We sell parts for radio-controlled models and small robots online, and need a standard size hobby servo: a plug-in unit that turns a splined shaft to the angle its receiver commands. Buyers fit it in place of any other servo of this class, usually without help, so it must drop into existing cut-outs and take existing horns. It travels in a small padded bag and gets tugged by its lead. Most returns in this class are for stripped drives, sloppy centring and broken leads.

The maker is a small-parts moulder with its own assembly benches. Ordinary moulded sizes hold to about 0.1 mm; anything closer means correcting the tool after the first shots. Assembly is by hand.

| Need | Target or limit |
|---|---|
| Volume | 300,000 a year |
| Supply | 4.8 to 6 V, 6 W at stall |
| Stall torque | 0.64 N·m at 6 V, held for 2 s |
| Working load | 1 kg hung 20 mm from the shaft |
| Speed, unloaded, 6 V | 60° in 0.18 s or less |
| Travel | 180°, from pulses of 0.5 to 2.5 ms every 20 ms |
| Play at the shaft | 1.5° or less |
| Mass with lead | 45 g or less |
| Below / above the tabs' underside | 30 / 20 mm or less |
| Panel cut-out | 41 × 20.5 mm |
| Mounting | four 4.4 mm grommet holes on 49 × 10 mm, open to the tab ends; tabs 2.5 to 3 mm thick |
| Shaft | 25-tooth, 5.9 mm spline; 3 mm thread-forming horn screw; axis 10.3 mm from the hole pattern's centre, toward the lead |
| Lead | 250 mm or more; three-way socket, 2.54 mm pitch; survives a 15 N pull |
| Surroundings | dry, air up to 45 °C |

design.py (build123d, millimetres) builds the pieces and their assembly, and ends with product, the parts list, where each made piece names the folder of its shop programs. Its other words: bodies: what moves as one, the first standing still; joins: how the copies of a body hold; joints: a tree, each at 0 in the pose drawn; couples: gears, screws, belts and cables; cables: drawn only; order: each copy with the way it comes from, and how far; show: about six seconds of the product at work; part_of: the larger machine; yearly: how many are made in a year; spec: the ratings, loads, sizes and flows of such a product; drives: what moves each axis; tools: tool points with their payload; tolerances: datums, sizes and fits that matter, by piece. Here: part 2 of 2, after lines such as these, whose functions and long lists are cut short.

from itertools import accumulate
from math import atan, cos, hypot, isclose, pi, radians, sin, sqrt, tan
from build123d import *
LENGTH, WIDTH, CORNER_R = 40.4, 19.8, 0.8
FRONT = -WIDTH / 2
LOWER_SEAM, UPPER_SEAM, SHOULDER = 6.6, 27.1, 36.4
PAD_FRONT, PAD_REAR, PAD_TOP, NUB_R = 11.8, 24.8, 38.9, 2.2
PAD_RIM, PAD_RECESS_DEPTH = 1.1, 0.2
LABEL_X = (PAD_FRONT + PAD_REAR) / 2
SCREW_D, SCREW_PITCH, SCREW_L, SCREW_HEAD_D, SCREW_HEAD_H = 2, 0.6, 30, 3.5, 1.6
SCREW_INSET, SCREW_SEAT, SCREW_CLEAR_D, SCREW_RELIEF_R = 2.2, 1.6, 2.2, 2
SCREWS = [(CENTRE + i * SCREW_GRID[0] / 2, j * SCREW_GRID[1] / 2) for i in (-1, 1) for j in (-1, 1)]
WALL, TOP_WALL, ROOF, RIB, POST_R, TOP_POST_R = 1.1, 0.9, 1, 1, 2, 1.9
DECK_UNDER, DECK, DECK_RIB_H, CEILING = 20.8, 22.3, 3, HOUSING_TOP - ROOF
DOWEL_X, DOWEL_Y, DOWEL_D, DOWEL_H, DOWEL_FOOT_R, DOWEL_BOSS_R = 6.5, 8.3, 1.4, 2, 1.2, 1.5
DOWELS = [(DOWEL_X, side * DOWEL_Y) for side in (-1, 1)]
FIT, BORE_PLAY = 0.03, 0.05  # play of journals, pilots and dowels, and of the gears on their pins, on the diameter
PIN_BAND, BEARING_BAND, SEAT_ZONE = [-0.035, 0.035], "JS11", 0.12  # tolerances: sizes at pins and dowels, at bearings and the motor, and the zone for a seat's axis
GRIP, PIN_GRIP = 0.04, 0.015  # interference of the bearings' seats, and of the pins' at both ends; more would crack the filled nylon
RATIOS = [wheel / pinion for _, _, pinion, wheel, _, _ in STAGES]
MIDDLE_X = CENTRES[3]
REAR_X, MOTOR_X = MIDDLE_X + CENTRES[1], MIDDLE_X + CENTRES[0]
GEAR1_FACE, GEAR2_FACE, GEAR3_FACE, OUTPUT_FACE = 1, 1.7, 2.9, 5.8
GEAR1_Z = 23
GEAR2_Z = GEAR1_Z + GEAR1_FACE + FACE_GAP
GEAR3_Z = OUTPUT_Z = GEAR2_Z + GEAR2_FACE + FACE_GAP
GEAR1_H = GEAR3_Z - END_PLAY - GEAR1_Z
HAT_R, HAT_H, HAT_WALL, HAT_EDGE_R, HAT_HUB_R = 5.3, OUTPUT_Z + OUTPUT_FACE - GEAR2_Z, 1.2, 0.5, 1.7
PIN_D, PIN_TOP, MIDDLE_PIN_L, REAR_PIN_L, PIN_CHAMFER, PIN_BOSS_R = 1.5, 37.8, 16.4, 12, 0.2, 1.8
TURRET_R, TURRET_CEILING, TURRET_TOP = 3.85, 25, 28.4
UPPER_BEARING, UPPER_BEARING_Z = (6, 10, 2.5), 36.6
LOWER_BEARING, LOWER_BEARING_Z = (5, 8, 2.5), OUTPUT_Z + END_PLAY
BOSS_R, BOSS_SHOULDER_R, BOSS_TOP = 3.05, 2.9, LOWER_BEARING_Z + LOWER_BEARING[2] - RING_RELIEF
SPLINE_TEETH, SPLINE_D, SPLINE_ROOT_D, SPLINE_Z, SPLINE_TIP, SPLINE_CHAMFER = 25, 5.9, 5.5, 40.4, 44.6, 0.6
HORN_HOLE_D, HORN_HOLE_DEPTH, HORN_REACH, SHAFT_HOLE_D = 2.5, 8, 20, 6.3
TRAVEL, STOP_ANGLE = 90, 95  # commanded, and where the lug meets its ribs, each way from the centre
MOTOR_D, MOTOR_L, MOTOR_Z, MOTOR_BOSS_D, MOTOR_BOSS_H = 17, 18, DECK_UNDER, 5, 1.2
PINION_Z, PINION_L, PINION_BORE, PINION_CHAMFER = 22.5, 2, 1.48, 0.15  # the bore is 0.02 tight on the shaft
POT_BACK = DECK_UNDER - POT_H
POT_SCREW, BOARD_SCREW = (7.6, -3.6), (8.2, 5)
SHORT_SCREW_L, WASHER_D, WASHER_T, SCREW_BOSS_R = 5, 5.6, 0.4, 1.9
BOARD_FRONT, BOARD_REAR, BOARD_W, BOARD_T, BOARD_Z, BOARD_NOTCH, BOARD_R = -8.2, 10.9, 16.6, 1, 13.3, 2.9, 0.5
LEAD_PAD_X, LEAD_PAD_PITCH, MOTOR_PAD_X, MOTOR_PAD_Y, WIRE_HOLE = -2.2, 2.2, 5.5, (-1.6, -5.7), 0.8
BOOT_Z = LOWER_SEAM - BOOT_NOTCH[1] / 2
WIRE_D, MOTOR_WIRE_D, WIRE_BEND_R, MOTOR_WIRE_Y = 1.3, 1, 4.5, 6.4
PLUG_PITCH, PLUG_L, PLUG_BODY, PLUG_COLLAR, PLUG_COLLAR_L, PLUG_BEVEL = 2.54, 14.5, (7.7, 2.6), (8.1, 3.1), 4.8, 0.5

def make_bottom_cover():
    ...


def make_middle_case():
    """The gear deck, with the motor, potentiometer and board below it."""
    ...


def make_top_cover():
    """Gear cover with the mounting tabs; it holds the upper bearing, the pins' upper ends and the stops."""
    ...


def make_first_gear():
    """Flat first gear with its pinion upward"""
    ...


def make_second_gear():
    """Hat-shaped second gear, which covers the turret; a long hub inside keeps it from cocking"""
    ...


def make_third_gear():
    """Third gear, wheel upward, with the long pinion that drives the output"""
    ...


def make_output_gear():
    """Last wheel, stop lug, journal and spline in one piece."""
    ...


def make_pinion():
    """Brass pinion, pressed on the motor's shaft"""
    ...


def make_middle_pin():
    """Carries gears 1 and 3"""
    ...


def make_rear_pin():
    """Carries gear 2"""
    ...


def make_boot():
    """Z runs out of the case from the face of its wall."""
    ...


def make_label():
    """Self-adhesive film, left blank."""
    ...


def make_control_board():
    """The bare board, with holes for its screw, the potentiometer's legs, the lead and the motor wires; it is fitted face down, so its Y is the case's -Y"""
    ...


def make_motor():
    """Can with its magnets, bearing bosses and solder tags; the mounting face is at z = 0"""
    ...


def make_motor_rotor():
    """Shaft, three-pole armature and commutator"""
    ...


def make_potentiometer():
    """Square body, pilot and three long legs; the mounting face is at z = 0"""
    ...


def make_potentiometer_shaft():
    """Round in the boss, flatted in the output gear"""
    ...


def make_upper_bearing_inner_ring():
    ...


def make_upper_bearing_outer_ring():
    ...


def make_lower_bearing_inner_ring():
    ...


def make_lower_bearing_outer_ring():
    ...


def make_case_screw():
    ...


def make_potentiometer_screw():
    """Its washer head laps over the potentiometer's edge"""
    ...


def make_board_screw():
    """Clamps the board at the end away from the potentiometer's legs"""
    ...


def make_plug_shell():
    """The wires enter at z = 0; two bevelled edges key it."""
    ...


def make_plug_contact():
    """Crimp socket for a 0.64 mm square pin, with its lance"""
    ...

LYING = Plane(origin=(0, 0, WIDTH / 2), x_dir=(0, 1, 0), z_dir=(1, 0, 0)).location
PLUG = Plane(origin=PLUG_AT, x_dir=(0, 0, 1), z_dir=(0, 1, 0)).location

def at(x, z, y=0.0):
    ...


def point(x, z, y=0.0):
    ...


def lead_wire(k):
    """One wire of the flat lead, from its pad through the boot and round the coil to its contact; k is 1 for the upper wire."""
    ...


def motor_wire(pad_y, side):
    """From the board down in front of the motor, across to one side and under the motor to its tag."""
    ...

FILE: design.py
if __name__ == "__main__":
    case_screw, contact = make_case_screw(), make_plug_contact()
    assembly = Compound(children=[
        LYING * make_middle_case(),  # Middle case-1
        LYING * make_top_cover(),  # Top cover-1
        LYING * make_bottom_cover(),  # Bottom cover-1
        *[at(x, SCREW_SEAT, y) * Rot(180, 0, 0) * case_screw for x, y in SCREWS],  # Case screw
        at(LABEL_X, PAD_TOP - PAD_RECESS_DEPTH) * make_label(),  # Label-1
        at(0, OUTPUT_Z) * make_output_gear(),  # Output gear-1
        at(MIDDLE_X, GEAR3_Z) * make_third_gear(),  # Third gear-1
        at(REAR_X, GEAR2_Z) * make_second_gear(),  # Second gear-1
        at(MIDDLE_X, GEAR1_Z) * make_first_gear(),  # First gear-1
        at(MIDDLE_X, PIN_TOP - MIDDLE_PIN_L) * make_middle_pin(),  # Middle pin-1
        at(REAR_X, PIN_TOP - REAR_PIN_L) * make_rear_pin(),  # Rear pin-1
        at(0, UPPER_BEARING_Z) * make_upper_bearing_inner_ring(),  # Upper bearing inner ring-1
        at(0, UPPER_BEARING_Z) * make_upper_bearing_outer_ring(),  # Upper bearing outer ring-1
        at(0, LOWER_BEARING_Z) * make_lower_bearing_inner_ring(),  # Lower bearing inner ring-1
        at(0, LOWER_BEARING_Z) * make_lower_bearing_outer_ring(),  # Lower bearing outer ring-1
        at(MOTOR_X, MOTOR_Z) * make_motor(),  # Motor-1
        at(MOTOR_X, MOTOR_Z) * make_motor_rotor(),  # Motor rotor-1
        at(MOTOR_X, PINION_Z + PINION_L) * Rot(180, 0, 0) * make_pinion(),  # Pinion-1
        at(0, DECK_UNDER) * make_potentiometer(),  # Potentiometer-1
        at(0, DECK_UNDER) * make_potentiometer_shaft(),  # Potentiometer shaft-1
        at(POT_SCREW[0], POT_BACK, POT_SCREW[1]) * Rot(180, 0, 0) * make_potentiometer_screw(),  # Potentiometer screw-1
        at(0, BOARD_Z) * Rot(180, 0, 0) * make_control_board(),  # Control board-1
        at(BOARD_SCREW[0], BOARD_Z - BOARD_T, BOARD_SCREW[1]) * Rot(180, 0, 0) * make_board_screw(),  # Board screw-1
        at(FRONT, BOOT_Z) * Rot(0, -90, 90) * make_boot(),  # Boot-1
        PLUG * make_plug_shell(),  # Plug shell-1
        *[PLUG * Pos(k * PLUG_PITCH, 0, 0) * contact for k in (-1, 0, 1)],  # Plug contact
    ])

FROM_ABOVE, FROM_BELOW = [1, 0, 0], [-1, 0, 0]
CASE_FINISH, GEAR_FINISH = "#26262b plastic", "white plastic"
MOTOR = "brushed DC motor 17 x 18, 6 V 1 A at stall, 17200 rpm, 3.1 mN m"
POT = "servo potentiometer 5k linear, 11 mm square, 220 deg"
SHORT_SCREW = "thread-forming washer head screw PH0 2 x 5, nickel plated"
UPPER, LOWER = "ball bearing MR106 6 x 10 x 2.5", "ball bearing MR85ZZ 5 x 8 x 2.5"


def forming_thread(length):
    return [{"male": True, "d": SCREW_D, "pitch": -SCREW_PITCH, "from": [0, 0, 0], "to": [0, 0, -length]}]


def both_rings(bearing):
    return [f"{bearing} bearing {side} ring-1" for side in ("inner", "outer")]


def shaft(name, x, z):
    return {"name": name, "type": "hinge", "on": "case", "moves": name, "at": point(x, z), "axis": FROM_ABOVE}


def held(band, x, y, z, **more):
    """A moulded fit on its piece's drawing, by a point on its skin or on a bore's axis."""
    return {"at": [x, y, z], "size": band, **more}


PIN_SEAT_R = (PIN_D - PIN_GRIP) / 2
SEAM_FACE, POCKET_SKIN = [MIDDLE_X, (WIDTH - TOP_WALL) / 2, UPPER_SEAM], [(UPPER_BEARING[1] - GRIP) / 2, 0, CEILING]
BOSS_SKIN, JOURNAL_SKIN = [(LOWER_BEARING[0] - FIT) / 2, 0, BOSS_TOP - ROOF], [(UPPER_BEARING[0] - FIT) / 2, 0, CEILING - OUTPUT_Z]

product = {
    "name": "SG-5010 standard size hobby servo",
    "yearly": 300000,
    "pieces": {
        "Middle case": {"folder": "middle_case", "material": "PA6-GF30", "finish": CASE_FINISH},
        "Top cover": {"folder": "top_cover", "material": "PA6-GF30", "finish": CASE_FINISH},
        "Bottom cover": {"folder": "bottom_cover", "material": "PA6-GF30", "finish": CASE_FINISH},
        "Output gear": {"folder": "output_gear", "material": "acetal (POM)", "finish": GEAR_FINISH},
        "Third gear": {"folder": "third_gear", "material": "acetal (POM)", "finish": GEAR_FINISH},
        "Second gear": {"folder": "second_gear", "material": "acetal (POM)", "finish": GEAR_FINISH},
        "First gear": {"folder": "first_gear", "material": "acetal (POM)", "finish": GEAR_FINISH},
        "Pinion": {"folder": "pinion", "material": "brass C360", "finish": "brass"},
        "Middle pin": {"folder": "middle_pin", "material": "bearing steel 100Cr6", "finish": "steel"},
        "Rear pin": {"folder": "rear_pin", "material": "bearing steel 100Cr6", "finish": "steel"},
        "Boot": {"folder": "boot", "material": "TPE", "finish": "black rubber"},
        "Label": {"folder": "label", "material": "PET", "finish": "#d8cc78 plastic"},
        "Control board": {"folder": "control_board", "material": "FR4", "finish": "green"},
        "Case screw": {"bought": "thread-forming pan head screw PH0 2 x 30, nickel plated", "material": "steel", "finish": "nickel", "grams": 0.7, "threads": forming_thread(SCREW_L)},
        "Potentiometer screw": {"bought": SHORT_SCREW, "material": "steel", "finish": "nickel", "grams": 0.2, "threads": forming_thread(SHORT_SCREW_L)},
        "Board screw": {"bought": SHORT_SCREW, "material": "steel", "finish": "nickel", "grams": 0.2, "threads": forming_thread(SHORT_SCREW_L)},
        "Upper bearing inner ring": {"bought": UPPER, "material": "steel", "finish": "steel", "grams": 0.2},
        "Upper bearing outer ring": {"bought": UPPER, "material": "steel", "finish": "steel", "grams": 0.4},
        "Lower bearing inner ring": {"bought": LOWER, "material": "steel", "finish": "steel", "grams": 0.1},
        "Lower bearing outer ring": {"bought": LOWER, "material": "steel", "finish": "steel", "grams": 0.3},
        "Motor": {"bought": MOTOR, "material": "steel", "finish": "zinc steel", "grams": 9.5},
        "Motor rotor": {"bought": MOTOR, "material": "steel", "finish": "steel", "grams": 4.5},
        "Potentiometer": {"bought": POT, "material": "PBT-GF30", "finish": "#2f6f4a plastic", "grams": 1.2},
        "Potentiometer shaft": {"bought": POT, "material": "brass", "finish": "nickel", "grams": 0.7},
        "Plug shell": {"bought": "JR servo plug shell, 3 ways at 2.54 mm, 6 V 3 A", "material": "PA6", "finish": CASE_FINISH, "grams": 0.2},
        "Plug contact": {"bought": "JR servo plug crimp socket contact, 3 A, 26 AWG", "material": "phosphor bronze", "finish": "tin", "grams": 0.08},
    },
    # The fits that set the gears' centres. Both case pieces are measured from their seam and from the middle pin, which every mesh shares.
    "tolerances": {
        "Middle case": {"datums": [SEAM_FACE, [MIDDLE_X + PIN_SEAT_R, 0, DECK], BOSS_SKIN], "features": [
            held(PIN_BAND, MIDDLE_X + PIN_SEAT_R, 0, DECK),
            held(PIN_BAND, REAR_X + PIN_SEAT_R, 0, TURRET_TOP - ROOF, position=SEAT_ZONE),
            held(BEARING_BAND, *BOSS_SKIN, position=SEAT_ZONE),
            held(BEARING_BAND, MOTOR_X + (MOTOR_BOSS_D + FIT) / 2, 0, MOTOR_Z + MOTOR_BOSS_H, position=SEAT_ZONE),
            *[held(PIN_BAND, x + DOWEL_D / 2, y, UPPER_SEAM + DOWEL_H / 2) for x, y in DOWELS],
        ]},
        "Top cover": {"datums": [SEAM_FACE, [MIDDLE_X + PIN_SEAT_R, 0, CEILING], POCKET_SKIN], "features": [
            held(PIN_BAND, MIDDLE_X + PIN_SEAT_R, 0, CEILING),
            held(PIN_BAND, REAR_X + PIN_SEAT_R, 0, CEILING, position=SEAT_ZONE),
            held(BEARING_BAND, *POCKET_SKIN, position=SEAT_ZONE),
            held(PIN_BAND, *DOWELS[0], UPPER_SEAM + DOWEL_H / 2),
        ]},
        "Output gear": {"features": [held(BEARING_BAND, 0, 0, LOWER_BEARING[2] / 2), held(BEARING_BAND, *JOURNAL_SKIN)]},
        "Third gear": {"features": [held(PIN_BAND, 0, 0, GEAR3_FACE)]},
        "Second gear": {"features": [held(PIN_BAND, 0, 0, HAT_H)]},
        "First gear": {"features": [held(PIN_BAND, 0, 0, GEAR1_H / 2)]},
    },
    "bodies": {
        "case": ["Middle case-1"],
        "output": ["Output gear-1", "Upper bearing inner ring-1", "Lower bearing outer ring-1", "Potentiometer shaft-1"],
        "third gear": ["Third gear-1"],
        "second gear": ["Second gear-1"],
        "first gear": ["First gear-1"],
        "rotor": ["Motor rotor-1", "Pinion-1"],
    },
    # The pins and the bearings' outer rings are pressed into plain seats, the potentiometer onto crush ribs.
    # The inner rings and the dowels slide; the top cover is pushed onto the pins' ends by hand, with about 60 N.
    "joins": [
        *[[pin, seat_in, "press"] for pin in ("Middle pin-1", "Rear pin-1") for seat_in in ("Middle case-1", "Top cover-1")],
        ["Lower bearing outer ring-1", "Output gear-1", "press"],
        ["Upper bearing outer ring-1", "Top cover-1", "press"],
        ["Potentiometer shaft-1", "Output gear-1", "press"],
        ["Potentiometer-1", "Middle case-1", "press"],
        ["Pinion-1", "Motor rotor-1", "press"],
        ["Motor-1", "Middle case-1", "glue"],
        ["Control board-1", "Potentiometer-1", "solder"],
        ["Label-1", "Top cover-1", "glue"],
        ["Boot-1", "Bottom cover-1", "clamp"],
        ["Boot-1", "Middle case-1", "clamp"],
        *[[f"Plug contact-{n}", "Plug shell-1", "snap"] for n in (1, 2, 3)],
    ],
    # The output's range is the controller's; its lug meets the stops 5 deg further on. The grease on teeth and pins is left out
    "joints": [
        {**shaft("output", 0, UPPER_BEARING_Z), "range": [-TRAVEL, TRAVEL]},
        shaft("third gear", MIDDLE_X, GEAR3_Z),
        shaft("second gear", REAR_X, TURRET_TOP),
        shaft("first gear", MIDDLE_X, GEAR1_Z),
        shaft("rotor", MOTOR_X, MOTOR_Z),
    ],
    "couples": [
        {"follows": "third gear", "drive": "output", "ratio": -RATIOS[3], "between": ["Third gear-1", "Output gear-1"]},
        {"follows": "second gear", "drive": "third gear", "ratio": -RATIOS[2], "between": ["Second gear-1", "Third gear-1"]},
        {"follows": "first gear", "drive": "second gear", "ratio": -RATIOS[1], "between": ["First gear-1", "Second gear-1"]},
        {"follows": "rotor", "drive": "first gear", "ratio": -RATIOS[0], "between": ["Pinion-1", "First gear-1"]},
    ],
    # At 6 V lead and bridge pass 0.95 A: 2.95 mN m x 272.3 x 0.8 = 0.64 N m at stall, a third of it in work; 17200 rpm / 272.3 gives 0.16 s for 60 deg.
    # The payload leaves 0.44 N m for speeding up. Stall puts 6 W into the motor, and is for seconds only.
    "drives": [{"joint": "output", "by": ["Motor-1", "Motor rotor-1"], "rated": 0.21, "peak": 0.64, "speed": 375, "brake": False}],
    "tools": [{"on": "Output gear-1", "at": point(-HORN_REACH, SPLINE_TIP), "payload_kg": 1}],
    # Supply rail: 4.8 to 6 V from the receiver, 1 A at stall, on the lead's red and brown wires (26 AWG, 3 A contacts) to J1.
    # Logic rail: 3.3 V, 10 mA, from regulator U2, for controller U1, the potentiometer and the gates that U1 drives.
    # Command: a pulse of 0.5 to 2.5 ms every 20 ms (1.5 ms is the centre), on the orange wire to U1.
    # U1 is programmed through pads on the board's back before fitting; its program is left out
    # Motor: a bridge of four 4 A transistors, Q1 to Q4, interlocked by Q5 and Q6 (it drives, coasts and brakes), through the two red wires from M1.
    # Angle: the potentiometer RV1, soldered through the board, to U1's converter.
    # There is no holding brake, fan or stop button: pulling the plug cuts the drive.
    "cables": [
        {"d": WIRE_D, "finish": "#ff8a3c plastic", "through": lead_wire(1)},
        {"d": WIRE_D, "finish": "#d8232a plastic", "through": lead_wire(0)},
        {"d": WIRE_D, "finish": "#5e2a28 plastic", "through": lead_wire(-1)},
        *[{"d": MOTOR_WIRE_D, "finish": "#d8232a plastic", "through": motor_wire(y, side)} for y, side in zip(MOTOR_PAD_Y, (1, -1))],
    ],
    "order": [
        {"put": ["Middle case-1"]},
        {"put": ["Potentiometer-1", "Potentiometer shaft-1"], "from": FROM_BELOW, "travel": 35},
        {"put": ["Potentiometer screw-1"], "from": FROM_BELOW, "travel": 25},
        {"put": ["Middle pin-1", "Rear pin-1"], "from": FROM_ABOVE, "travel": 18},
        {"group": "motor", "steps": [{"put": ["Motor-1", "Motor rotor-1"]}, {"put": ["Pinion-1"], "from": FROM_ABOVE, "travel": 6}]},
        {"put": ["@motor"], "from": FROM_BELOW, "travel": 28},
        {"put": ["Control board-1"], "from": FROM_BELOW, "travel": 18},
        {"put": ["Board screw-1"], "from": FROM_BELOW, "travel": 18},
        {"put": ["First gear-1"], "from": FROM_ABOVE, "travel": 18},
        {"put": ["Second gear-1"], "from": FROM_ABOVE, "travel": 16},
        # Each bearing is pressed in aside, by its outer ring; from here on the gears and the cover go on and come off by hand.
        {"group": "output", "steps": [{"put": ["Output gear-1"]}, {"put": both_rings("Lower"), "from": FROM_BELOW, "travel": 6}]},
        {"put": ["@output"], "from": FROM_ABOVE, "travel": 14},
        {"put": ["Third gear-1"], "from": FROM_ABOVE, "travel": 18},
        {"group": "cover", "steps": [{"put": ["Top cover-1"]}, {"put": both_rings("Upper"), "from": FROM_BELOW, "travel": 14}]},
        {"put": ["@cover"], "from": FROM_ABOVE, "travel": 20},
        {"put": ["Boot-1"], "from": FROM_BELOW, "travel": 8},
        {"put": ["Bottom cover-1"], "from": FROM_BELOW, "travel": 10},
        {"put": [f"Case screw-{n}" for n in (1, 2, 3, 4)], "from": FROM_BELOW, "travel": 34},
        {"put": ["Label-1"], "from": FROM_ABOVE, "travel": 8},
        {"group": "plug", "steps": [{"put": ["Plug shell-1"]}, {"put": [f"Plug contact-{n}" for n in (1, 2, 3)], "from": [0, -1, 0], "travel": 16}]},
        {"put": ["@plug"], "from": [0, 0, 1], "travel": 25},
    ],
    "part_of": "radio-controlled model or small robot",
    "show": [
        {"move": {"output": TRAVEL}, "seconds": 1},
        {"move": {"output": -TRAVEL}, "seconds": 2},
        {"move": {"output": TRAVEL / 2}, "seconds": 1.5},
        {"move": {"output": -TRAVEL / 2}, "seconds": 1},
        {"move": {"output": 0}, "seconds": 0.5},
    ],
    # Power and load are those at stall.
    "spec": {"grams": 39, "volts": 6, "watts": 6, "loads": [{"joint": "output", "newton_metres": 0.64}]},
}
